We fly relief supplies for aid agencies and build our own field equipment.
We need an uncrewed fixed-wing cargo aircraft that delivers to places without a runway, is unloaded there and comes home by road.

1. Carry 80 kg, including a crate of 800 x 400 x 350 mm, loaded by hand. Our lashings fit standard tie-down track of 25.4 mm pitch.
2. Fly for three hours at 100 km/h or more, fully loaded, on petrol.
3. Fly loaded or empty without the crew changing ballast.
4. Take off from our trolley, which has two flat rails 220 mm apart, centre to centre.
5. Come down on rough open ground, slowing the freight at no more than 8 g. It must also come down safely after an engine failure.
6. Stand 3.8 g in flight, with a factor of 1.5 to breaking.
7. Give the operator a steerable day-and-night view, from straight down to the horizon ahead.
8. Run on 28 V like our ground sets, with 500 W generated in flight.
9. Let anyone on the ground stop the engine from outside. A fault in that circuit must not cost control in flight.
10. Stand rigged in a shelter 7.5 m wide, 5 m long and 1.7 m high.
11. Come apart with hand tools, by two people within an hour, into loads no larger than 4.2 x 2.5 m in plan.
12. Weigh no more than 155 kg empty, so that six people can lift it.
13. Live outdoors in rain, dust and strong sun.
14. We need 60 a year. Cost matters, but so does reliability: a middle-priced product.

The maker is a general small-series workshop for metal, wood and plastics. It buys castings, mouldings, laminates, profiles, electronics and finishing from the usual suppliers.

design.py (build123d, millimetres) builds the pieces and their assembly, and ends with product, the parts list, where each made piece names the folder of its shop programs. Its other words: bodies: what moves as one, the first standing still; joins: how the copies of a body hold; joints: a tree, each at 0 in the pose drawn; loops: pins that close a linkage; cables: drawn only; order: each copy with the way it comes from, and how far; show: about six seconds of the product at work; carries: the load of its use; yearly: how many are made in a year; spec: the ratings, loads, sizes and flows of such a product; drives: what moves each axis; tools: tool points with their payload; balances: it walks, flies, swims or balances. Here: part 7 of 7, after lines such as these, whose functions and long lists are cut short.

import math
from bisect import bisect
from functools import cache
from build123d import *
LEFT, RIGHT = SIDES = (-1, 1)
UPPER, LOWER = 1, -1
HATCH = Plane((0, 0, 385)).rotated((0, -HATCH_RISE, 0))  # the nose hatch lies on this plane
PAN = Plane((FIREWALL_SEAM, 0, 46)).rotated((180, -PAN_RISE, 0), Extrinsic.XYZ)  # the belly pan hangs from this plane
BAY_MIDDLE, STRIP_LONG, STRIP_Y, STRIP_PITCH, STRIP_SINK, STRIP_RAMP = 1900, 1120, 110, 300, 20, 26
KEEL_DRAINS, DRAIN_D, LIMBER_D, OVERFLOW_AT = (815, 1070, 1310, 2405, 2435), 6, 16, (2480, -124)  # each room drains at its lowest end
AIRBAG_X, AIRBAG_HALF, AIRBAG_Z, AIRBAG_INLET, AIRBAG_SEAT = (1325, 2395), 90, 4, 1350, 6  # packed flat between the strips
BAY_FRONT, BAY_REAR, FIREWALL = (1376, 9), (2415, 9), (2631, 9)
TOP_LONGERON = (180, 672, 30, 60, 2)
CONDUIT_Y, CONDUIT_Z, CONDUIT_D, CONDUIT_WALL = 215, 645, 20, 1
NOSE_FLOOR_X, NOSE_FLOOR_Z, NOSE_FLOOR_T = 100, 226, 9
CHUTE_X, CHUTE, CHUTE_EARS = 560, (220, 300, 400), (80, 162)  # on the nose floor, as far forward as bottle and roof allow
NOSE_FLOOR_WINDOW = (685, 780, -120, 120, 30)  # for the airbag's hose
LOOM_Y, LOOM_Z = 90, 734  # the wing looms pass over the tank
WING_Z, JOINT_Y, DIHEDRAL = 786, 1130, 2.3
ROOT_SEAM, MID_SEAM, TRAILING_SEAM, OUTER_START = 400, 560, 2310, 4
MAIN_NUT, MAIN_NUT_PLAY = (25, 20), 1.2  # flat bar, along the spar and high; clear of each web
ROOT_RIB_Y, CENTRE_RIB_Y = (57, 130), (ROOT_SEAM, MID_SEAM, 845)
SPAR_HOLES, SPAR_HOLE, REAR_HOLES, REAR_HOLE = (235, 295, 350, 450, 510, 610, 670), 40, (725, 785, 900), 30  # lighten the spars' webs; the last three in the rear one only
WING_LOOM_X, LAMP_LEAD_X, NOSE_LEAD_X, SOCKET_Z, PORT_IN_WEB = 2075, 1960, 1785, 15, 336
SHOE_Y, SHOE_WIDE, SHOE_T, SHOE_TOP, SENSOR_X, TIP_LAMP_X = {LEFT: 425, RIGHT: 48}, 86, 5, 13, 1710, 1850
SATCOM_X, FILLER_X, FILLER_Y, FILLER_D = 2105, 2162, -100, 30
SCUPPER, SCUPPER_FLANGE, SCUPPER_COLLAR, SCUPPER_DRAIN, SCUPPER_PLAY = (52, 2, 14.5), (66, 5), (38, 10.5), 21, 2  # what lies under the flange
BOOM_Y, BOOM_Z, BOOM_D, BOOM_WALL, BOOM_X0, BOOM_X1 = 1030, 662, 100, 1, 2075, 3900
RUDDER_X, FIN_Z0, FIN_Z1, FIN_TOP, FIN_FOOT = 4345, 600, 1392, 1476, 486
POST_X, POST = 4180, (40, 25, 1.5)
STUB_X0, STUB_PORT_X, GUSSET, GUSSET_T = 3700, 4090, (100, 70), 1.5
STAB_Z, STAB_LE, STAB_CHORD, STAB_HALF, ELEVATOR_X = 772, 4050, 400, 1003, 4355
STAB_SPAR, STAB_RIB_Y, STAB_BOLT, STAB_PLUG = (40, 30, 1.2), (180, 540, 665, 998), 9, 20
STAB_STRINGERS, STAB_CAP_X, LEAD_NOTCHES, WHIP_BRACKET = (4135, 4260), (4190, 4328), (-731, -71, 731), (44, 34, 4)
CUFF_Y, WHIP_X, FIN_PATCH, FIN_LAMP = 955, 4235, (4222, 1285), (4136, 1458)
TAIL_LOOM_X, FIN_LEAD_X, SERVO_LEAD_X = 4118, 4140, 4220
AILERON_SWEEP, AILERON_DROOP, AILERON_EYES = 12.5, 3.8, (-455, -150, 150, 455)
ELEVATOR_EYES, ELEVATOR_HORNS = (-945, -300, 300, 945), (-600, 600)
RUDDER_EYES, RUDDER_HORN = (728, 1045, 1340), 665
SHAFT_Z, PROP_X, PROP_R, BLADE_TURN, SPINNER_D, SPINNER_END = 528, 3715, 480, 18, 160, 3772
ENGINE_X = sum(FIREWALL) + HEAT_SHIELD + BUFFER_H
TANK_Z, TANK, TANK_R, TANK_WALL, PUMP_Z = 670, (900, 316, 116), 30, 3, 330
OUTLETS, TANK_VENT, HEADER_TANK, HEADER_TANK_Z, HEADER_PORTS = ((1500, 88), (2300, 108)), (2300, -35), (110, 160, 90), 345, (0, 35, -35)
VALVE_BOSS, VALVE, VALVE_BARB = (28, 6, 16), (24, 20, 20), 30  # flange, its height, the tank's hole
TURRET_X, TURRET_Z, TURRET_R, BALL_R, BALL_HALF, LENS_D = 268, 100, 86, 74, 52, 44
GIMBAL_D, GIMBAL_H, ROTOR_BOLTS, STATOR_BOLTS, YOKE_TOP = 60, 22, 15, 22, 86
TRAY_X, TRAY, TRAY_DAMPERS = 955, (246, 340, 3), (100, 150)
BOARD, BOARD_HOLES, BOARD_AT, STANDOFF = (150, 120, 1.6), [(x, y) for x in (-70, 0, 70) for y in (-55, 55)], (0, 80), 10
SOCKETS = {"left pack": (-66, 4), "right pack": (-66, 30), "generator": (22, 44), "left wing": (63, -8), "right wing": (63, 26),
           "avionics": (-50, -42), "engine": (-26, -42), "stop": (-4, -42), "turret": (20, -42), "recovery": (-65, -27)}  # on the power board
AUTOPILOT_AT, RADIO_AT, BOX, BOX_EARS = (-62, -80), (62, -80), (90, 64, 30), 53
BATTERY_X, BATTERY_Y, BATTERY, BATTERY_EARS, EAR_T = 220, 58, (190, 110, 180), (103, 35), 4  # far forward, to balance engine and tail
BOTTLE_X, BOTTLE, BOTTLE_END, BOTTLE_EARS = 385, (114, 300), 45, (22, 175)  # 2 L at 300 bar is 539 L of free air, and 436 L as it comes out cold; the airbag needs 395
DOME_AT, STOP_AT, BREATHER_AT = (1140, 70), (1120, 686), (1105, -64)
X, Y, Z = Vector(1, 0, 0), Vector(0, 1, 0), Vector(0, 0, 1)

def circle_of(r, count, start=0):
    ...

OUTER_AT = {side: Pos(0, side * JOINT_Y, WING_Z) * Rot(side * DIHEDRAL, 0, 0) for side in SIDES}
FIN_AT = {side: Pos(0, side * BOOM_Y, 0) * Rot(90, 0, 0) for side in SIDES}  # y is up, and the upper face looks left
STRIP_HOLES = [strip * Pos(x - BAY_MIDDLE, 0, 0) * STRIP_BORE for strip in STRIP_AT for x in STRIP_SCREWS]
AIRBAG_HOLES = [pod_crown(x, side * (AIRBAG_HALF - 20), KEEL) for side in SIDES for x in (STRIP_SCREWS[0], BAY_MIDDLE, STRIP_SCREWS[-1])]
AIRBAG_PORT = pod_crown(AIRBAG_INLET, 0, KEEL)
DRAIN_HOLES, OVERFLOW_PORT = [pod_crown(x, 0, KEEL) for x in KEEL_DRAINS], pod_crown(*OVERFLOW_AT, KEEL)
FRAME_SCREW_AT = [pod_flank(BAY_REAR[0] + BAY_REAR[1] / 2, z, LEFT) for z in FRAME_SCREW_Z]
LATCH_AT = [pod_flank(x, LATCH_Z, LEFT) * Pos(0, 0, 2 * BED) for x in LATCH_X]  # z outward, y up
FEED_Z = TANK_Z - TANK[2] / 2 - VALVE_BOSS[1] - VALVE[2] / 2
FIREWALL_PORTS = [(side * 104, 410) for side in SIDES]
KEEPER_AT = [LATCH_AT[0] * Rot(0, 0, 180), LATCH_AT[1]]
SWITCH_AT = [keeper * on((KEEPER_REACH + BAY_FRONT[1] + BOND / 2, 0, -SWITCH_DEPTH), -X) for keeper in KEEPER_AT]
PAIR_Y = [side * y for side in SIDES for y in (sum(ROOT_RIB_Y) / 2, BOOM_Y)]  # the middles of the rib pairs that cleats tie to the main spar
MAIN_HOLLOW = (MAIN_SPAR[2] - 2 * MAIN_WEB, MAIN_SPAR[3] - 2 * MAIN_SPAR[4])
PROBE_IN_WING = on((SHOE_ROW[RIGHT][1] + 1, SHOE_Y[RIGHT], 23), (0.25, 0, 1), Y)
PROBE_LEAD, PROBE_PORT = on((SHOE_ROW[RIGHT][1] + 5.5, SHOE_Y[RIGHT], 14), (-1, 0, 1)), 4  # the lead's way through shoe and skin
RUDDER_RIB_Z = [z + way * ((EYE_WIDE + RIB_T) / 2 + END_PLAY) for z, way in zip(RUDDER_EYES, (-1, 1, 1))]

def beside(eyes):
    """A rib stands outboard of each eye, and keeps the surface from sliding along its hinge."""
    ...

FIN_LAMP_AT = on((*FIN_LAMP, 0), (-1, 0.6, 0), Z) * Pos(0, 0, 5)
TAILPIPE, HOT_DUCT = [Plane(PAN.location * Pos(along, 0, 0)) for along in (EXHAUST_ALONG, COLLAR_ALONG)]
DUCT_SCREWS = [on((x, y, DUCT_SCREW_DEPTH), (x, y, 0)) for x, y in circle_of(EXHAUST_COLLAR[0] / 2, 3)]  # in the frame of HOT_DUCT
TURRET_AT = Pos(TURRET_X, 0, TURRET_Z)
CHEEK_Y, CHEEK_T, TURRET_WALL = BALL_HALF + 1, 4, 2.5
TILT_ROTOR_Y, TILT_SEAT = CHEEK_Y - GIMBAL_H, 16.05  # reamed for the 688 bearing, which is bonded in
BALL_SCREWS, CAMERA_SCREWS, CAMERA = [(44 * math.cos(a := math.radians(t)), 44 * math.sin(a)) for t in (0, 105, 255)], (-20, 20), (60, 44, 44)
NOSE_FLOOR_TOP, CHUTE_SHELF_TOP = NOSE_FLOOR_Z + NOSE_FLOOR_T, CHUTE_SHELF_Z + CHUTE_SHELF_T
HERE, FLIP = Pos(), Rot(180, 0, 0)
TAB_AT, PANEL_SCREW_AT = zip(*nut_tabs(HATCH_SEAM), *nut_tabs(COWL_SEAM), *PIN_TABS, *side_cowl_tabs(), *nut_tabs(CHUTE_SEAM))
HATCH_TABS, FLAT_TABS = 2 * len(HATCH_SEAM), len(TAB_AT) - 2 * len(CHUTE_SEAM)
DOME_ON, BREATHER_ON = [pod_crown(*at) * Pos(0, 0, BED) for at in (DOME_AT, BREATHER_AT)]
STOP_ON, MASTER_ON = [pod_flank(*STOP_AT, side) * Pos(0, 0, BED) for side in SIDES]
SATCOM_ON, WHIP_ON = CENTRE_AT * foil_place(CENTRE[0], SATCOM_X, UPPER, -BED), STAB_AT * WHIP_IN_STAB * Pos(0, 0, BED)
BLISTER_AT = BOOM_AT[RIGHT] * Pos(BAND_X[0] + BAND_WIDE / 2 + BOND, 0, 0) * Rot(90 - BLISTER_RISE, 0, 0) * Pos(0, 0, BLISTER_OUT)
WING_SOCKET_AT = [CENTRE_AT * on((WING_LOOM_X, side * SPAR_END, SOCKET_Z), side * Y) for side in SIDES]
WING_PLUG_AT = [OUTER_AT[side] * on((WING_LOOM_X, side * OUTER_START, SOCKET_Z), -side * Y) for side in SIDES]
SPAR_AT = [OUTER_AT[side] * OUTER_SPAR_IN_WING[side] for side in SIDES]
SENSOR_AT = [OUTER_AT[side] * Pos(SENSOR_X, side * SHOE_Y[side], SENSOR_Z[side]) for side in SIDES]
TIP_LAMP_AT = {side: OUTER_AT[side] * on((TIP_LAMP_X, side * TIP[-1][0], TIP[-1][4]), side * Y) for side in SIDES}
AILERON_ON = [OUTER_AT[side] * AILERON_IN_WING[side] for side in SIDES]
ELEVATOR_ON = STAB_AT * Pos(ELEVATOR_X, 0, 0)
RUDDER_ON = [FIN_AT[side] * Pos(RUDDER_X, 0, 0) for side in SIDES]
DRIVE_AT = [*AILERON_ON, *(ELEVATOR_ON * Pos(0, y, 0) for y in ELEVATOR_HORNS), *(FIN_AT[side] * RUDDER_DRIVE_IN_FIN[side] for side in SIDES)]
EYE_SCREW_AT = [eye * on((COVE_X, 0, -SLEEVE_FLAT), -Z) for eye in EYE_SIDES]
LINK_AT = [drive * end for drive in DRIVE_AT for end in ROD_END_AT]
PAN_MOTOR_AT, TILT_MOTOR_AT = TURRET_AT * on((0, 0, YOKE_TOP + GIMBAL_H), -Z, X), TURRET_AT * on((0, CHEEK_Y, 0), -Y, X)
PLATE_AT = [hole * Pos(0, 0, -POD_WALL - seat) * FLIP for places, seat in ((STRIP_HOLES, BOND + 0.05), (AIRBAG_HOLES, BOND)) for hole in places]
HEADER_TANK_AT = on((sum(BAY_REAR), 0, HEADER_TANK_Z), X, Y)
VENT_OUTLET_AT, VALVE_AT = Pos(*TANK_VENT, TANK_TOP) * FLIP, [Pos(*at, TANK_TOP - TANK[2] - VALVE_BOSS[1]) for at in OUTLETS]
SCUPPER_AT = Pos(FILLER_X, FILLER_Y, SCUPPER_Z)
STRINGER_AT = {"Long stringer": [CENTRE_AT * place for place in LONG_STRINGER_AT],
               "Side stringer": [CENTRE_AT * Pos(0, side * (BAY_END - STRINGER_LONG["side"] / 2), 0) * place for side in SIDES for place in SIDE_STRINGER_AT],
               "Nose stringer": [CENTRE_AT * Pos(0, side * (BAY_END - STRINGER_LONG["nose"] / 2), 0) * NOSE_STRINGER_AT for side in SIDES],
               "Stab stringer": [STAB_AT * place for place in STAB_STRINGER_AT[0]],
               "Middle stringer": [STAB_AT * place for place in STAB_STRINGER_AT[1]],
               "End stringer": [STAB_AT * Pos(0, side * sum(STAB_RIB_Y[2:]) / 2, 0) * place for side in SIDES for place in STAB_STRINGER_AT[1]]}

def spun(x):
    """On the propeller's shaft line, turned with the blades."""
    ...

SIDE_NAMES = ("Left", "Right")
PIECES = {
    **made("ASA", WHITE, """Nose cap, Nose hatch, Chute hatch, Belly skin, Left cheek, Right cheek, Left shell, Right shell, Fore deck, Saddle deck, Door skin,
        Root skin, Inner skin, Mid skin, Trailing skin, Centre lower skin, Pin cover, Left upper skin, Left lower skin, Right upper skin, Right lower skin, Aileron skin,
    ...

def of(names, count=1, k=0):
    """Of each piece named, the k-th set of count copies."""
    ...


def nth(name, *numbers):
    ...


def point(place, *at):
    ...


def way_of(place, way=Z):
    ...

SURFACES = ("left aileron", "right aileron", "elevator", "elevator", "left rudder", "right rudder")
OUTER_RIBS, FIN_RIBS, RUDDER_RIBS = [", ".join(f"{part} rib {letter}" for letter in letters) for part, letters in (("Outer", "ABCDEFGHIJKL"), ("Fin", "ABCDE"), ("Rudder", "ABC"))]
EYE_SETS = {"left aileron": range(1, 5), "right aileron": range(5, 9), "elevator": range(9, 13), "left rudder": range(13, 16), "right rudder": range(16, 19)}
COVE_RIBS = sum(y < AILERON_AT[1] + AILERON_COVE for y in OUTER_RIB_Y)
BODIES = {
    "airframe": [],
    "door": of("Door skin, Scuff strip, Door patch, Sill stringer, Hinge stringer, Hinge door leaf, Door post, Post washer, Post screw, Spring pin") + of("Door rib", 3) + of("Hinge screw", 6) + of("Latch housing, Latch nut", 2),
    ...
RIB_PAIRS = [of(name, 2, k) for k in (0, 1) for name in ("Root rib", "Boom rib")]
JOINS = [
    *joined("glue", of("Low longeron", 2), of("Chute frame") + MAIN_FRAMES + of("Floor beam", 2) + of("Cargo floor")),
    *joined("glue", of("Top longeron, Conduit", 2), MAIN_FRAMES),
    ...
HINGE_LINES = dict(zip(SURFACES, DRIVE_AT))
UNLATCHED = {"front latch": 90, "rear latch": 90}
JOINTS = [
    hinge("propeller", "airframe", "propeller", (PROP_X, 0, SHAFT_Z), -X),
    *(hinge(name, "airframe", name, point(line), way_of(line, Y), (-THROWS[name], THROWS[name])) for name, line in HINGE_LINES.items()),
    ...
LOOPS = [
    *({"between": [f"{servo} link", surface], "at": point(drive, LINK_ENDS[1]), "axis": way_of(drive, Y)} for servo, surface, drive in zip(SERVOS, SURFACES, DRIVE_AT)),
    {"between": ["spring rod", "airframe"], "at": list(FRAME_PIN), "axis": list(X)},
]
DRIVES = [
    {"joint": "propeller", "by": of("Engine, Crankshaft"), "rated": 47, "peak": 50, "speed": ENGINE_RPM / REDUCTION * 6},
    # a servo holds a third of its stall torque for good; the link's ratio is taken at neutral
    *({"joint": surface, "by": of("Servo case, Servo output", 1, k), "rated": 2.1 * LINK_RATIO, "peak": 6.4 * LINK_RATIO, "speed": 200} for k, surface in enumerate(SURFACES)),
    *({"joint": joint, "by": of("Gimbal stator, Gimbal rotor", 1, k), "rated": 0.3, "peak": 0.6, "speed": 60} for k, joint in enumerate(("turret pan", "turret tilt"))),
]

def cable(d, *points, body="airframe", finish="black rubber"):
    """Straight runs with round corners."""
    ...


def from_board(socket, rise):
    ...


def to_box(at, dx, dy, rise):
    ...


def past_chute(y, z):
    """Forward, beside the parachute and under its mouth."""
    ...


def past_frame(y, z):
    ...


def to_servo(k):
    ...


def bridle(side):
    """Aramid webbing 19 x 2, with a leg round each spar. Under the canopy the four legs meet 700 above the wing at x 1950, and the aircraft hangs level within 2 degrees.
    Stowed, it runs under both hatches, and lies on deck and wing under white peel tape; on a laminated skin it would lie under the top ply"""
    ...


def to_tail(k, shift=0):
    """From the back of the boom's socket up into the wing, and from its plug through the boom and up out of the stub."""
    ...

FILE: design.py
def side_cables(k):
    side, name = SIDES[k], SIDE_NAMES[k].lower()
    wing = lambda x, y, z=SOCKET_Z: point(OUTER_AT[side], x, side * y, z)
    fin = lambda x, z, inboard=0: (x, side * (BOOM_Y - inboard), z)
    level, plug, fork = WING_Z + SOCKET_Z, point(WING_PLUG_AT[k], 0, 0, -12), fin(STUB_PORT_X, BOOM_Z + 45)
    over_spar = lambda y: [(x, y - side * dy, STAB_Z + dz) for x, dy, dz in ((TAIL_LOOM_X, -95, 0), (POST_X - 29, -60, 0), (POST_X - 29, -32, 17.3), (POST_X + 28, 15, 17.3))]
    pack, coax = (BATTERY_X + 70, side * BATTERY_Y), to_tail(k, 4)
    return [
        cable(6, *from_board(f"{name} pack", 490), *past_chute(side * 165, 490), (*pack, 490), (*pack, NOSE_FLOOR_TOP + BATTERY[2]), finish="red plastic"),
        cable(8, *from_board(f"{name} wing", 420), past_frame(side * 178, 420), (1290, side * LOOM_Y, LOOM_Z), (2055, side * LOOM_Y, LOOM_Z), (WING_LOOM_X, side * LOOM_Y, level),
              to_tail(k)[0][0]),
        cable(6, *to_tail(k)[0]),
        cable(6, to_tail(k)[0][0], point(WING_SOCKET_AT[k], 0, 0, -12)),
        cable(4, plug, wing(WING_LOOM_X, 400), wing(WING_LOOM_X, 772, 13), *to_servo(k)),
        cable(3, plug, wing(WING_LOOM_X, 80), wing(LAMP_LEAD_X, 150), wing(LAMP_LEAD_X, 2050, 6), wing(TIP_LAMP_X, 2080, 7), point(TIP_LAMP_AT[side], 0, 0, -14)),
        cable(3, plug, wing(WING_LOOM_X, 90, 19), wing(LAMP_LEAD_X, 160, 19), wing(LAMP_LEAD_X, OUTER_START + PORT_IN_WEB, 11), wing(NOSE_LEAD_X, OUTER_START + PORT_IN_WEB, 11), wing(NOSE_LEAD_X, SHOE_Y[side], 11), wing(SENSOR_X, SHOE_Y[side]), point(SENSOR_AT[k], 0, 0, 22)),
        cable(6, *to_tail(k)[1]),
        cable(3, fork, fin(POST_X - 85, 748, 8), fin(POST_X - 55, 738, 17), fin(POST_X + 30, 725, 17), *to_servo(4 + k)),
        cable(3, fork, fin(STUB_PORT_X, 740), fin(FIN_LEAD_X, 790), fin(FIN_LEAD_X, FIN_Z1 + 20), point(FIN_AT[side] * FIN_LAMP_AT, 0, 0, -30), point(FIN_AT[side] * FIN_LAMP_AT, 0, 0, -14)),
        cable(3, fork, fin(STUB_PORT_X, 735), fin(TAIL_LOOM_X, STAB_Z), *over_spar(LEAD_NOTCHES[2 * k]), (SERVO_LEAD_X, side * 690, STAB_Z), (SERVO_LEAD_X, side * 650, STAB_Z), *to_servo(2 + k)),
        *[cable(3, *reversed(to_box(RADIO_AT, 25, -15, 440)), past_frame(-162, 440), (1290, 10 - LOOM_Y, LOOM_Z), (2045, 10 - LOOM_Y, LOOM_Z), (WING_LOOM_X + 10, 10 - LOOM_Y, level), *coax[0]),
          cable(3, *coax[1], fin(STUB_PORT_X, 738), fin(TAIL_LOOM_X - 4, STAB_Z), (TAIL_LOOM_X - 4, -300, STAB_Z), *over_spar(LEAD_NOTCHES[1]), (WHIP_X, -30, STAB_Z - 8), (WHIP_X, 0, STAB_Z - 8), point(WHIP_ON, 0, 0, -14))] * (side == LEFT),
        *[cable(2, *(point(OUTER_AT[side] * PROBE_LEAD, 0, 0, z) for z in (7, -16)), wing(SENSOR_X - 6, SHOE_Y[side], 3), point(SENSOR_AT[k], 0, 0, 22))] * (side == RIGHT),
        cable(3, point(MASTER_ON, 0, 0, -24), point(MASTER_ON * Pos(25, 0, -50)), (1160, 150, 600), past_frame(205, 520), *past_chute(side * 180, 470), (BATTERY_X + 40, side * BATTERY_Y, 470), (BATTERY_X + 40, side * BATTERY_Y, NOSE_FLOOR_TOP + BATTERY[2])),
        *bridle(side),
    ]


def to_engine(side):
    return (980, side * CONDUIT_Y, CONDUIT_Z), (ENGINE_X + 30, side * CONDUIT_Y, CONDUIT_Z)


BESIDE_ENGINE, PUMP_X = ENGINE_X + 42, FIREWALL[0] - 23
HEADER_TOP = [[point(HEADER_TANK_AT, y, HEADER_TANK[1] / 2 + rise, HEADER_TANK[2] / 2) for rise in (reach, 18)] for y, reach in zip(HEADER_PORTS, (110, 110, 315))]
HEADER_OUT = [point(HEADER_TANK_AT, HEADER_PORTS[2], -HEADER_TANK[1] / 2 - drop, HEADER_TANK[2] / 2) for drop in (18, 60)]
SWITCH_LEADS = [[point(switch, 0, 0, -z) for z in (2, 35)] for switch in SWITCH_AT]
BOTTLE_VALVE = Vector(BOTTLE_X, BOTTLE[1] / 2 + 8, NOSE_FLOOR_TOP + BOTTLE[0] / 2 + 17)
HOSE_X = sum(NOSE_FLOOR_WINDOW[:2]) / 2
YOKE_LEAD = [(0, YOKE_TOP + 2), (0, 77), (34, 77), (48, 60), (68, 60), (68, 0), (CHEEK_Y - 2, 0)]  # from slip ring to slip ring
CABLES = [
    *side_cables(0),
    *side_cables(1),
    cable(8, *from_board("generator", 520), *to_engine(LEFT), (ENGINE_X + 30, -130, SHAFT_Z), (ENGINE_X + 30, -66, SHAFT_Z), finish="red plastic"),
    cable(6, *from_board("engine", 560), *to_engine(RIGHT), (ENGINE_X + 60, 100, SHAFT_Z + 92), (ENGINE_X + 60, 45, SHAFT_Z + 92)),
    cable(4, (BESIDE_ENGINE, -45, SHAFT_Z + 92), (BESIDE_ENGINE, -104, SHAFT_Z + 92), (BESIDE_ENGINE, *FIREWALL_PORTS[0]), (PUMP_X, *FIREWALL_PORTS[0]), (PUMP_X, -60, PUMP_Z + 60), (PUMP_X, -60, PUMP_Z + 22)),
    *(cable(10, point(valve, VALVE_BARB, 0, -VALVE[2] / 2), (top[0][0], y, FEED_Z), *top, finish="yellow rubber") for valve, (_, y), top in zip(VALVE_AT, OUTLETS, HEADER_TOP)),
    *(cable(3, (x + VALVE[0] / 2, y - 7.5, FEED_Z - 7.5), (2445, y - 7.5, FEED_Z - 7.5), (2560, 60, 500), (PUMP_X, -55, PUMP_Z + 60), (PUMP_X, -55, PUMP_Z + 22)) for x, y in OUTLETS),
    cable(8, *(point(SCUPPER_AT, -SCUPPER_DRAIN, 0, z) for z in (-SCUPPER[2] - 12, -101)), (FILLER_X - 5, FILLER_Y - 41, LOOM_Z + 2), (2380, -116, LOOM_Z + 2), (OVERFLOW_AT[0], -116, LOOM_Z + 2),
          *(point(OVERFLOW_PORT, 0, 0, z) for z in (-80, 10)), finish="yellow rubber"),
    cable(10, point(VENT_OUTLET_AT, 24, 0, -14), *HEADER_TOP[2], finish="yellow rubber"),
    cable(10, *HEADER_OUT, (PUMP_X - 40, -150, HEADER_OUT[1][2]), (PUMP_X, -150, PUMP_Z), (PUMP_X, -80, PUMP_Z), finish="yellow rubber"),
    cable(8, (PUMP_X, 80, PUMP_Z), (PUMP_X, 130, PUMP_Z), (PUMP_X - 30, *FIREWALL_PORTS[1]), (BESIDE_ENGINE, *FIREWALL_PORTS[1]), (BESIDE_ENGINE, 104, SHAFT_Z + 76),
          (ENGINE_X + 150, 80, SHAFT_Z + 76), (ENGINE_X + 150, 22, SHAFT_Z + 76), finish="yellow rubber"),
    cable(5, *from_board("avionics", 420), *to_box(AUTOPILOT_AT, 25, 15, 420)),
    cable(4, *reversed(to_box(AUTOPILOT_AT, 25, -15, 405)), *to_box(RADIO_AT, -25, -15, 405)),
    cable(4, *from_board("recovery", 400), (CHUTE_X + CHUTE[0] / 2, BOARD_AT[1] + SOCKETS["recovery"][1], 400)),
    cable(3, (CHUTE_X - CHUTE[0] / 2, 110, 370), (BOTTLE_X + 40, BOTTLE_VALVE.Y, 370), BOTTLE_VALVE + Z * 50, BOTTLE_VALVE),
    cable(8, BOTTLE_VALVE + Vector(0, 8, -15), BOTTLE_VALVE + Vector(0, 40, -15), (HOSE_X, BOTTLE_VALVE.Y + 40, 300), (HOSE_X, 0, 300), (HOSE_X, 0, 140), (AIRBAG_INLET, 0, 140), AIRBAG_PORT.position + Z * 25, finish="blue plastic"),
    cable(3, *from_board("turret", 425), (TRAY_X + 30, -2, 405), (TRAY_X + 30, -2, 180), (TRAY_X - 70, -8, 180)),
    cable(4, *from_board("stop", 470), past_frame(-200, 470), (1160, -150, 600), point(STOP_ON * Pos(25, 0, -50)), point(STOP_ON, 0, 0, -24)),
    cable(3, *reversed(to_box(AUTOPILOT_AT, 0, -15, 500)), past_frame(-185, 500), (1300, -215, 300), *SWITCH_LEADS[0][::-1]),
    cable(3, *SWITCH_LEADS[0], (1300, -150, 560), (1300, -60, LOOM_Z), (2450, -60, LOOM_Z), (2460, -170, 560), *SWITCH_LEADS[1][::-1]),
    cable(3, *reversed(to_box(AUTOPILOT_AT, -25, -15, 540)), past_frame(-165, 540), (1290, -50, LOOM_Z), (2500, -50, LOOM_Z), (2545, -50, 520), (2545, 0, HEADER_TANK_Z), point(HEADER_TANK_AT, 0, 0, HEADER_TANK[2])),
    cable(4, *reversed(to_box(AUTOPILOT_AT, 0, 15, 480)), past_frame(190, 480), (DOME_AT[0] + 30, DOME_AT[1], 700), point(DOME_ON, 0, 0, -50), point(DOME_ON, 0, 0, -14)),
    cable(4, *reversed(to_box(RADIO_AT, 25, 15, 450)), past_frame(165, 450), (1290, LOOM_Y - 10, LOOM_Z), (2015, LOOM_Y - 10, LOOM_Z), (2050, LOOM_Y - 10, WING_Z + 5), (2070, 35, WING_Z + 5), (SATCOM_X, 0, WING_Z + 5), point(SATCOM_ON, 0, 0, -14)),
    cable(3, *reversed(to_box(AUTOPILOT_AT, -25, 15, 400)), (TRAY_X - 55, -8, 400), (TRAY_X - 55, -8, 180), (385, 0, 180), (375, 0, NOSE_FLOOR_Z - 5), (TURRET_X, 0, NOSE_FLOOR_Z - 5), point(PAN_MOTOR_AT, 0, 0, 4)),
    cable(1.5, point(PAN_MOTOR_AT, -68, 0, -3), (TURRET_X - 80, 0, NOSE_FLOOR_Z), finish="steel"),  # catches the turret if a damper tears
    *(cable(2, *(point(TURRET_AT, x, y, z) for y, z in YOKE_LEAD), body="yoke") for x in (-4, 4)),
    *(cable(2, point(TURRET_AT, x, TILT_ROTOR_Y + 2, 0), point(TURRET_AT, x, CAMERA[1] / 2, 0), body="ball") for x in (-4, 4)),
]


# ======================================================================== order of assembly


def put(names, way=None, travel=200):
    return [{"put": names, **({"from": list(way), "travel": travel} if way else {})}]


def by_way(names, *moves):
    """Several straight moves, from the piece's place outward."""
    return [{"put": names, "path": [list(move) for move in moves]}]


def in_turn(names, way, travel):
    return [step for name in names for step in put([name], way, travel)]


def group(name, *steps):
    return [{"group": name, "steps": sum(steps, [])}]


def fit(name, way, travel):
    return put([f"@{name}"], way, travel)


def on_bench(name, panel, *steps):
    return group(name, put(of(panel)), *steps)


def tabbed(panel, *numbers):
    """A panel gets its nut tabs on the bench."""
    tabs = of("Nut tab", FLAT_TABS) + of("Bent tab", len(TAB_AT) - FLAT_TABS)
    return on_bench(panel.lower(), panel, *(put([tabs[n - 1]], way_of(TAB_AT[n - 1], -Z), 60) for n in numbers))


def screwed_down(*numbers):
    steel = of("Panel screw", FLAT_TABS - HATCH_TABS)
    nylon = of("Shear screw", len(TAB_AT) - len(steel))
    screws = nylon[:HATCH_TABS] + steel + nylon[HATCH_TABS:]
    return [step for n in numbers for step in put([screws[n - 1]], way_of(PANEL_SCREW_AT[n - 1]), 30)]


def threaded(stations, line, travel):
    """Slides pieces on to a tube or spar from its nearer end, the innermost first. stations: name and place along the line."""
    return [step for name, y in sorted(stations, key=lambda item: abs(item[1])) for step in put([name], way_of(line, Y * math.copysign(1, y)), travel)]


def surface_steps(name, line, tube, ribs, eyes, *closing, middle=0):
    """A control surface is built on its tube, with its hinge eyes threaded on."""
    numbers = EYE_SETS[name]
    bushed = [group(f"eye {n}", put(nth("Hinge eye", n)), put(nth("Hinge bush", n), way_of(line, Y), 20)) for n in numbers]
    stations = [*ribs, *zip((f"@eye {n}" for n in numbers), eyes)]
    return sum(bushed, []) + group(name, put(tube), threaded([(piece, y - middle) for piece, y in stations], line, 1000), *closing)


def hung(name):
    """With the skins on, as in service."""
    return fit(name, way_of(HINGE_LINES[name], X), 250) + put(nth("Eye screw", *EYE_SETS[name]), way_of(EYE_SCREW_AT[EYE_SETS[name][0] - 1]), 40)


def sleeved(name):
    return put(nth("Eye sleeve", *EYE_SETS[name]), way_of(HINGE_LINES[name], X), 30)


def stiffened(*names):
    """Each stringer drops into its notches in the ribs."""
    return [step for name in names for n, place in enumerate(STRINGER_AT[name]) for step in put(nth(name, n + 1), way_of(place, -Z), 30)]


def nut_in_spar(k):
    """Through the web, along the spar and down on to its flange."""
    return by_way(of("Main sleeve nut", 1, k), Z * (MAIN_HOLLOW[1] - MAIN_NUT[1]) / 2, SIDES[k] * Y * (SPAR_HOLES[0] - TOP_LONGERON[0]), -X * 80)


def rib_pair(k, *between):
    """Two ribs and their cleats are riveted up on the bench, and threaded on to the spars as one."""
    out = math.copysign(1, PAIR_Y[k]) * Y
    return (group(f"rib pair {k + 1}", put(RIB_PAIRS[k][:1]), put([*of("Rib cleat", 2, k), *between], Y if k else -Y, 30), put(RIB_PAIRS[k][1:], Y if k else -Y, 30),
                  *(put(of("Rib rivet", 4, 2 * k + n), way * Y, 20) for n, way in enumerate(SIDES)))
            + fit(f"rib pair {k + 1}", out, JOINT_Y + 60 - abs(PAIR_Y[k]))
            + put(of("Spar rivet", 3, 2 * k), Z, 20) + put(of("Spar rivet", 3, 2 * k + 1), -Z, 20))


def cradled(k):
    return put(of("Servo mount", 1, k), way_of(DRIVE_AT[k], -Z), 100) + put(of("Mount screw", 2, k), way_of(DRIVE_AT[k], -X), 20)


def hooded(k, hood_name):
    """The servo goes in through its hatch with the link on its arm."""
    out, down = way_of(DRIVE_AT[k], Y), way_of(DRIVE_AT[k], -Z)
    ends = [put(of(names, 1, 2 * k + end), way_of(LINK_AT[2 * k + end], -Z), 30) for end in (0, 1) for names in ("Link nut", "Rod end, Rod end ball")]
    return (group(f"link {k + 1}", put(of("Link rod", 1, k)), *ends)
            + group(f"servo {k + 1}", put(of("Servo case, Servo output", 1, k)), fit(f"link {k + 1}", out, 20), put(of("Link screw", 1, 2 * k), out, 20))
            + fit(f"servo {k + 1}", down, 100) + put(of("Link screw", 1, 2 * k + 1), out, 20) + put(of(hood_name, 1, k % 2), down, 60) + put(of("Hood screw", 2, k), down, 50))


def outer_wing_steps(k):
    side, name, line, one = SIDES[k], SIDE_NAMES[k], AILERON_ON[k], lambda names: of(names, 1, k)
    tip, up, down = way_of(OUTER_AT[side], side * Y), way_of(OUTER_AT[side]), way_of(OUTER_AT[side], -Z)
    along_spar, ribs = way_of(SPAR_AT[k], X), one(OUTER_RIBS)
    aileron = surface_steps(SURFACES[k], line, one("Aileron tube"), [*zip(of("Aileron rib", 4, k), beside(AILERON_EYES)), (*one("Aileron horn"), 0)], AILERON_EYES,
                            *(put([skin], way_of(line, Z * face), 60) for skin, face in zip(of("Aileron skin", 2, k), (UPPER, LOWER))), put(one("Vent cap"), way_of(line), 20))
    return aileron + group(
        f"{name.lower()} wing",
        put(one("Outer spar")), put(one("Tongue"), X, 50), in_turn(one("Outer root rib") + ribs[:COVE_RIBS], along_spar, 2100),
        put(one("Spar grommet"), X, 20), put(of("Tongue bolt", 5, k), X, 40), put(of("Tongue washer", 5, k), -X, 40), put(of("Tongue nut", 5, k), -X, 40),
        put(one("Spar cover"), way_of(SPAR_AT[k], -X), 2100), put(one("Cover grommet"), -X, 20),
        put(of("Tongue spacer", 2, 2 * k), -X, 20), put(of("Tongue spacer", 2, 2 * k + 1), X, 20),
        put(one("Drag panel"), X, 600), put(one("Drag spar"), -side * Y, 220), put(one("Wing plug"), way_of(WING_PLUG_AT[k]), 30), put(nth("Socket nut", 5 + k), tip, 30),
        put(one("Aileron cove"), way_of(line, side * Y), 1800), in_turn(ribs[COVE_RIBS:], along_spar, 600), sleeved(SURFACES[k]), put(one("Shroud web"), way_of(line, X), 200), cradled(k),
        put(one("Upper spar cap"), up, 30), put(one("Lower spar cap"), down, 30), put(of(f"{name} nose strip"), -X, 30),
        put(of(f"{name} upper skin"), up), put(of(f"{name} lower skin"), down), hung(SURFACES[k]), hooded(k, "Wing hood"),
        put(of(f"{name} tip cap"), tip, 60), put(nth("Red lamp", 3) if side == LEFT else of("Green lamp"), tip, 30),
        put(of(f"{name} shoe"), -X, 80), put(one("Air sensor"), down, 40), put(of("Air probe"), way_of(OUTER_AT[side] * PROBE_IN_WING), 30) * (side == RIGHT))


def fin_steps(k):
    side, name, line, one = SIDES[k], SIDE_NAMES[k], RUDDER_ON[k], lambda names: of(names, 1, k)
    ribs = one(FIN_RIBS)
    rudder = surface_steps(SURFACES[4 + k], line, one("Rudder tube"), [*zip(one(RUDDER_RIBS), RUDDER_RIB_Z), (*one("Rudder horn"), RUDDER_HORN)], RUDDER_EYES,
                           put(one("Rudder left skin"), -Y, 60), put(one("Rudder right skin"), Y, 60), put(one("Rudder cap"), Z, 40), put(one("Rudder heel"), -Z, 40), middle=1000)
    return rudder + group(
        f"{name.lower()} fin",
        put(one("Fin post")), put(one("Fin stub"), -X, 30), put(ribs[:1], -Z, 30), in_turn(ribs[1:], Z, 620), put(one("Fin cove"), Z, 820), sleeved(SURFACES[4 + k]),
        put(nth("Fin gusset", 1 + 2 * k), -Y, 30), put(nth("Fin gusset", 2 + 2 * k), Y, 30), cradled(4 + k),
        put(of(f"{name} fin outer skin"), side * Y, 100), put(of(f"{name} fin inner skin"), -side * Y, 100), hung(SURFACES[4 + k]), hooded(4 + k, "Fin hood"),
        put(nth("Fin patch", 1 + 2 * k), -Y, 30), put(nth("Fin patch", 2 + 2 * k), Y, 30),
        put(one("Fin cap"), Z, 120), put(one("Red lamp"), way_of(FIN_AT[side] * FIN_LAMP_AT), 30), put(one("Ventral cap"), -Z, 140),
        put(one("Boom fairing"), -X, 500), in_turn(of("Boom plug", 2, k)[::-1], -X, 200), put(one("Boom"), -X, 220),
        in_turn(of(f"{name} boom collar") + of("Boom band", 2, k)[::-1], -X, 1860), put(one("Boom cap"), Z, 30), put(one("Boom nose"), -X, 40), put(one("Boom grommet"), -side * Y, 20),
        put(of("Boom blister"), way_of(BLISTER_AT), 30) if side == RIGHT else put(of("Boom vent"), Z, 30))


FROM_THE_RIGHT = Y * 600  # the pod's right side stays open until the wing is on; in service these are reached through the cargo door
ORDER = [
    # the pod's frame
    *put(of("Chute frame")), *put(of("Low longeron", 2), X, 30), *put(of("Chute shelf"), X, 30),
    *in_turn(of("Mid frame, Bay front frame") + of("Floor beam", 2) + of("Cargo floor, Door header, Bay rear frame, Firewall"), X, 1600),
    *put(of("Top longeron", 2), X, 1600), *put(of("Left plug, Right plug"), X, 30), *put(nth("Plug pin", 1), -Y, 40), *put(nth("Plug pin", 2), Y, 40),
    *put(of("Upper doubler", 2), Z, 30), *put(of("Doubler rivet", 4), Z, 20), *by_way(of("Lower doubler", 2), -Z * 250, FROM_THE_RIGHT), *by_way(of("Doubler rivet", 4, 1), -Z * 250, FROM_THE_RIGHT),
    *put(of("Left stay"), -Y, 120), *put(of("Right stay"), Y, 120), *by_way(of("Low stay rivet", 4), Z * 150, FROM_THE_RIGHT), *by_way(of("Top stay rivet", 4), -Z * 150, FROM_THE_RIGHT),
    *put(of("Conduit", 2), X, 1600),
    *put(of("Firewall sleeve", 6), X, 30), *put(of("Heat shield, Cowl ring"), X, 30), *put(of("Firewall grommet", 4), X, 20), *put(of("Lower blanket, Upper blanket"), -X, 30),
    *put(nth("Shelf", 1), -Y, 80), *put(nth("Shelf", 2), Y, 80),
    *put(of("Nose beam", 2), -X, 600), *put(of("Nose floor"), -X, 30), *put(of("Nose frame"), -Z, 30),
    *put(of("Cargo track", 2), Z, 100), *put(of("Track screw", 8), Z, 100), *put(of("Track nut", 8), -Z, 50),
    *put(nth("Latch keeper", 1), -Y, 80), *put(of("Keeper screw", 2), X, 30), *put(nth("Latch keeper", 2), -Y, 80), *put(of("Keeper screw", 2, 1), -X, 30),
    *put(of("Frame post"), -Y, 80), *in_turn(of("Post washer, Post screw", 1, 1), -X, 30), *put(nth("Door switch", 1), -X, 30), *put(nth("Door switch", 2), X, 30),
    # fuel
    *put(of("Header tank"), X, 40), *put(of("Header screw", 2), X, 30), *put(of("Tank sling", 2), Z, 200),
    *on_bench("tank", "Tank", put(of("Filler boss, Tank outlet"), Z, 30), put(of("Valve boss", 2), -Z, 30), put(of("Tank valve", 2), -Z, 30)), *fit("tank", Z, 250),
    *by_way(of("Fuel guard"), -Z * 120, FROM_THE_RIGHT), *put(of("Guard screw", 2), X, 30), *put(of("Guard screw", 2, 1), -X, 30),
    *put(of("Tank strap", 2), Z, 100), *by_way(of("Strap screw", 4), -Z * 250, FROM_THE_RIGHT), *put(of("Strap nut", 4), Z, 100),
    *put(of("Main bush, Rear bush", 2), Z, 120), *put(of("Fuel pump"), -X, 60), *put(of("Pump screw", 2), -X, 30),
    # engine and drive
    *put(of("Engine buffer", 4), X, 40), *put(of("Firewall washer", 4), -X, 30), *put(of("Buffer screw", 4), -X, 40),
    *put(of("Engine, Crankshaft"), X, 60), *by_way(of("Engine screw", 2), X * 18, -Y * 300), *by_way(of("Engine screw", 2, 1), X * 18, Y * 300),
    *put(of("Coupling"), X, 40), *put(of("Coupling screw", 4), X, 100),
    *put(of("Drive tube"), X, 70), *put(nth("Cross bolt", 1), way_of(spun(0), Y), 60), *in_turn(of("Cross washer, Cross nut"), way_of(spun(0), -Y), 30),

    *on_bench("truss", "Tail plate", put(of("Truss tube, Truss brace", 4), -X, 30), put(of("Truss foot", 4), -X, 30), [{"put": of("Edge trim"), "in_place": "wound"}]),
    *put(of("Truss shim", 4), X, 20), *fit("truss", X, 880), *(by_way([bolt], X * 42, way * 400)[0] for bolt, way in zip(of("Truss screw", 2) + of("Stay bolt", 2), (Z, Y, -Y, -Z))),
    *(by_way([piece], -X * 30, side * Y * 200)[0] for k, side in enumerate(SIDES) for piece in of("Stay washer, Stay nut", 1, k)),
    *on_bench("bearings", "Propeller shaft", put(of("Shaft bearing inner ring, Shaft bearing outer ring"), X), in_turn(of("Bearing spacer, Bearing housing"), X, 200),
              put(of("Shaft bearing inner ring, Shaft bearing outer ring", 1, 1), X, 100), put(of("Hub spacer"), X, 100), by_way(of("Key"), way_of(spun(0), X * 6), X * 100)),
    *fit("bearings", X, 80), *(by_way([screw], -X * 30, (0, y, z))[0] for screw, (y, z) in zip(of("Housing screw", 4), circle_of(200, 4))),
    *put(nth("Cross bolt", 2), way_of(spun(0), Y), 60), *in_turn(of("Cross washer, Cross nut", 1, 1), way_of(spun(0), -Y), 30),
    *put(of("Tail collar"), X), *put(of("Collar screw", 4), X),
    *on_bench("hub", "Propeller flange", put(of("Spinner skirt"), -X, 110), put(of("Skirt screw", 3), -X, 70)), *fit("hub", X, 80), *put(of("Shaft nut"), X, 60),
    # avionics and parachute
    *put(of("Damper", 4, 1), Z, 40), *put(of("Damper screw", 4), -Z, 30),
    *on_bench("tray", "Avionics tray", put(of("Standoff", 6) + of("Autopilot, Radio"), Z, 40), put(of("Power board"), Z, 40), put(of("Board screw", 6) + of("Avionics screw", 4), Z, 40)),
    *fit("tray", Z, 600), *put(of("Tray screw", 4), Z, 60), *put(of("Parachute"), Z, 500), *put(of("Parachute screw", 4), Z, 500),
    # the pod's skins
    *on_bench("belly", "Belly skin", put(of("Belly plate", len(PLATE_AT)), Z, 30), put(of("Overflow grommet"), way_of(OVERFLOW_PORT), 20)),
    *fit("belly", -Z, 100),
    *tabbed("Nose cap", 1, 4), *fit("nose cap", -X, 450), *put(of("Inlet grille"), (-1, 0, -1), 60),
    *tabbed("Left cheek", 2, 3), *fit("left cheek", -Y, 200), *tabbed("Right cheek", 5, 6), *fit("right cheek", Y, 200),
    *tabbed("Left shell", 25, 26), *group("doorway", put(["@left shell"]), put(of("Door jamb"), Y, 150), put(of("Door seal"), -Y, 40)), *fit("doorway", -Y, 200),
    *put(of("Latch guard"), -Y, 30), *(put([screw], way_of(place), 30)[0] for screw, place in zip(of("Frame screw", 2), FRAME_SCREW_AT)),
    *on_bench("fore deck", "Fore deck", put(of("Navigation aerial"), way_of(DOME_ON), 30), put(of("Aerial nut"), way_of(DOME_ON, -Z), 30),
              put(of("Breather"), way_of(BREATHER_ON), 30), put(of("Breather nut"), way_of(BREATHER_ON, -Z), 30),
              *(put(of(name), way_of(button), 40) + put(of("Button nut", 1, k), way_of(button, -Z), 40) for k, (name, button) in enumerate((("Stop button", STOP_ON), ("Master switch", MASTER_ON))))),
    *fit("fore deck", Z, 250), *put(of("Saddle deck"), Z, 250),
    # turret
    *on_bench("ball", "Ball motor half", put(of("Gimbal stator, Gimbal rotor", 1, 1), Y, 40), put(of("Rotor screw", 4), -Y, 40)),
    *on_bench("camera", "Ball camera half", put(of("Camera"), Y, 60), put(of("Camera screw", 2), -Y, 50), put(of("Tilt bearing inner ring, Tilt bearing outer ring"), -Y, 20)),
    *group("closed ball", put(["@ball"]), fit("camera", -Y, 60), put(of("Ball screw", 3), -Y, 70)),
    *on_bench("turret", "Turret plate", put(of("Damper", 4), Z, 30), put(of("Turret plate screw", 4), -Z, 30), put(of("Gimbal stator, Gimbal rotor"), -Z, 30), put(of("Stator screw", 4), Z, 30),
              put(of("Turret yoke"), -Z, 30), put(of("Yoke screw", 4), -Z), fit("closed ball", -Z, 170), put(of("Stator screw", 4, 1), Y, 50), put(of("Tilt axle"), -Y, 60)),
    *fit("turret", -Z, 260), *put(of("Turret screw", 4), Z, 250), *put(of("Battery", 2), Z, 600), *put(of("Battery screw", 8), Z, 250),
    *put(of("Gas bottle"), Z, 600), *put(of("Bottle screw", 4), Z, 100),
    # door
    *on_bench("door", "Sill stringer", put(of("Door rib", 3), Z, 30), put(of("Hinge stringer"), Z, 30), in_turn(of("Door skin, Scuff strip, Door patch"), -Y, 60),
              put(of("Hinge fixed leaf, Hinge door leaf"), Z, 30), put(of("Hinge screw", 6), Z, 30), put(of("Door post"), Y, 60), in_turn(of("Post washer, Post screw"), X, 30),
              *(put(of("Latch housing, Latch handle", 1, k), way_of(latch), 40) + put(of("Latch nut", 1, k), way_of(latch, -Z), 40) for k, latch in enumerate(LATCH_AT))),
    *fit("door", -Y, 120), *by_way(of("Hinge screw", 6, 1), -Z * 14, Y * 30, -Z * 120, FROM_THE_RIGHT),
    *(step for k, keeper in enumerate(KEEPER_AT) for step in group(
        f"cam {k + 1}", put(of("Latch cam", 1, k)), put(of("Magnet holder", 1, k), way_of(keeper, -Z), 20), put(of("Door magnet", 1, k), way_of(keeper, X), 20))),
    *in_turn(["@cam 1", "@cam 2", *of("Cam washer, Cam screw", 2)], way_of(LATCH_AT[0], -Z), 600),
    *by_way(of("Gas spring tube, Gas spring rod"), FROM_THE_RIGHT), *by_way(nth("Spring pin", 1), -X * 30, FROM_THE_RIGHT), *by_way(nth("Spring pin", 2), X * 30, FROM_THE_RIGHT),
    # centre wing
    *tabbed("Centre lower skin", 13, 14, 15, 16),
    *on_bench("root skin", "Root skin", put(of("Satellite aerial"), way_of(SATCOM_ON), 30), put(nth("Aerial nut", 2), way_of(SATCOM_ON, -Z), 30)),
    *(step for k, rib in enumerate(of("End rib", 2)) for step in group(
        f"socket rib {k + 1}", put([rib]), put(of("Wing socket", 1, k), SIDES[k] * Y, 30), put(of("Socket nut", 1, k), -SIDES[k] * Y, 30))),
    *on_bench("centre wing", "Main spar", nut_in_spar(0), nut_in_spar(1), put(of("Rear spar"), X, 30),
              rib_pair(0), rib_pair(2), threaded(list(zip(of("Centre rib", 6), [side * y for side in SIDES for y in CENTRE_RIB_Y])), HERE, 1050),
              *(rib_pair(2 * k + 1, *of("Boom web", 1, k)) + in_turn([f"@socket rib {1 + k}", *of("Drag block", 1, k)], side * Y, 200) for k, side in enumerate(SIDES)),
              put(of("Nut plate", 4) + of("Rear sleeve nut", 2), Z, 120), put(of("Main upper cap, Rear upper cap", 2), Z, 30), put(of("Main lower cap, Rear lower cap", 2), -Z, 30),
              stiffened("Long stringer", "Side stringer", "Nose stringer"), put(of("Wing strap"), Z, 30), put(of("Trailing web"), X, 30), put(of("Centre nose strip", 2), -X, 30), fit("centre lower skin", -Z, 120),
              fit("root skin", Z, 120), in_turn(of("Inner skin, Mid skin", 2) + of("Trailing skin") + nth("Vent cap", 3), Z, 120),
              *(put(of("Loom socket", 1, k), -side * Y, 30) + by_way(nth("Socket nut", 3 + k), side * Y * 15, -Z * 40) for k, side in enumerate(SIDES))),
    *fit("centre wing", Z, 200), *by_way(of("Wing washer", 4), -Z * 150, FROM_THE_RIGHT), *by_way(of("Main wing bolt, Rear wing bolt", 2), -Z * 250, FROM_THE_RIGHT),
    *tabbed("Right shell", 27, 28), *fit("right shell", Y, 200), *on_bench("scupper", "Filler ring", put(of("Filler seal"), Z, 30)), *in_turn([*of("Filler neck"), "@scupper", *of("Filler cap")], Z, 200),
    *put(of("Left seam strap, Right seam strap, Airbag") + of("Belly strip", 2), -Z, 40),
    *(put([screw], way_of(hole), 40)[0] for screw, hole in zip(of("Strip screw", 8) + of("Airbag screw", 6), STRIP_HOLES + AIRBAG_HOLES)),
    *put(of("Saddle", 4), -Z, 100), *put(of("Saddle bolt", 4), Y, 110), *put(of("Saddle nut", 4), -Y, 30), *put(of("Boom dowel", 4), -Z, 70),
    # tail
    *surface_steps("elevator", ELEVATOR_ON, of("Elevator tube"), [*zip(of("Elevator rib", 4), beside(ELEVATOR_EYES)), *zip(of("Elevator horn", 2), ELEVATOR_HORNS)], ELEVATOR_EYES,
                   put(nth("Elevator skin", 1), Z, 60), put(nth("Elevator skin", 2), -Z, 60)),
    *fin_steps(0), *fin_steps(1),
    *on_bench("tail", "Stab spar", put(nth("Stab plug", 1), -Y, 40), put(nth("Stab plug", 2), Y, 40),
              threaded(list(zip(of("Stab rib", 8), [side * y for side in SIDES for y in STAB_RIB_Y])), HERE, 900), put(of("Stab cove"), Y, 2050), sleeved("elevator"),
              cradled(2), cradled(3), put(of("Whip bracket"), Z, 50), stiffened("Stab stringer", "Middle stringer", "End stringer"),
              *(put(of("Stab spar cap, Stab cove cap", 1, k), face * Z, 30) for k, face in enumerate((UPPER, LOWER))),
              put(of("Stab upper skin"), Z, 80), put(of("Whip aerial"), way_of(WHIP_ON), 30), put(of("Whip nut"), way_of(WHIP_ON, -Z), 50),
              in_turn(of("Stab lower skin") + nth("Vent cap", 5), -Z, 80), hung("elevator"), hooded(2, "Stab hood"), hooded(3, "Stab hood"),
              *(put(of("Stab cuff", 1, k), side * Y, 100) + fit(f"{SIDE_NAMES[k].lower()} fin", side * Y, 150) + put(of("Stab bolt", 2, k), side * Y, 60) for k, side in enumerate(SIDES))),
    *fit("tail", -Z, 150), *put(of("Clamp ring", 4), -Z, 80), *put(of("Clamp screw", 8), -Z, 70),
    *put(nth("Tail plug", 1), Y, 30), *put(nth("Tail plug", 2), -Y, 30),
    # outer wings
    *outer_wing_steps(0), *fit("left wing", -Y, 460), *outer_wing_steps(1), *fit("right wing", Y, 460),
    *by_way(of("Joint pin", 4), -X * 86, -Z * 150), *put(of("Drag bolt", 2), -Z, 80), *put(of("Pin cover", 2), -Z, 40), *screwed_down(13, 14, 15, 16),
    # cowls, propeller and hatches
    *put(of("Exhaust collar"), PAN.z_dir, 180), *(put([screw], way_of(HOT_DUCT.location * place), 20)[0] for screw, place in zip(of("Duct screw", 3), DUCT_SCREWS)),
    *put(nth("Nut tab", 21, 22), -Y, 30), *put(nth("Nut tab", 23, 24), Y, 30), *tabbed("Belly pan", 17, 18, 19, 20), *fit("belly pan", PAN.z_dir, 200),
    *tabbed("Left cowl", 7, 8, 9), *fit("left cowl", -Y, 200), *tabbed("Right cowl", 10, 11, 12), *fit("right cowl", Y, 200), *screwed_down(*range(17, 25)),
    *put(of("Top cowl"), Z, 300), *put(nth("Vent cap", 4), Z, 30), *screwed_down(*range(7, 13)),
    *in_turn(of("Propeller, Crush plate"), X, 80), *put(of("Propeller screw", 6), X, 100), *in_turn(of("Spinner cap, Spinner washer, Spinner screw"), X, 80),
    *put(of("Chute hatch"), way_of(HATCH.location), 300), *put(of("Nose hatch"), way_of(HATCH.location), 450), *screwed_down(*range(1, 7), *range(25, 29)),
]


def controls(roll, pitch, yaw):
    return {"left aileron": roll, "right aileron": -roll, "elevator": pitch, "left rudder": yaw, "right rudder": -yaw}


SHOW = [
    {"move": UNLATCHED, "seconds": 0.4},
    {"move": {"door": 80}, "seconds": 1},
    {"move": {"door": 0}, "seconds": 1},
    {"move": dict.fromkeys(UNLATCHED, 0), "seconds": 0.4},
    {"light": True, "move": {"propeller": 720, **controls(20, -20, 25), "turret pan": 60, "turret tilt": -45}, "seconds": 1.2, "steady": True},
    {"move": {"propeller": 1800, **controls(-20, 20, -25), "turret pan": -120, "turret tilt": -90}, "seconds": 1.6, "steady": True},
    {"move": {"propeller": 2520, **controls(0, 0, 0), "turret pan": 0, "turret tilt": 0}, "seconds": 1, "steady": True},
]

product = {
    "name": "Fixed-wing cargo drone",
    "yearly": 60,
    "pieces": PIECES,
    "bodies": BODIES,
    "joins": JOINS,
    "joints": JOINTS,
    "loops": LOOPS,
    "drives": DRIVES,
    "tools": [{"on": "Cargo floor-1", "at": [BAY_MIDDLE, 0, 300], "payload_kg": 80}, {"on": "Camera-1", "at": point(TURRET_AT, -BALL_R, 0, 0), "payload_kg": 0}],
    # Having no wheels, it takes off from a trolley, lying on its strips under four frames, and lands level under the parachute on its airbag:
    # 6 m/s is taken up over 335 of the bag's 400, at about 6 g
    "balances": True,  # it flies
    "cables": CABLES,
    "order": ORDER,
    "show": SHOW,
    "carries": [{"on": of("Cargo floor"), "newtons": 785}],
    # It flies empty, or with the freight's centre of gravity between the two lines on the cargo floor.
    "spec": {"size": [4510, 6510, 1480], "grams": 120000, "volts": 28, "watts": 500},
}
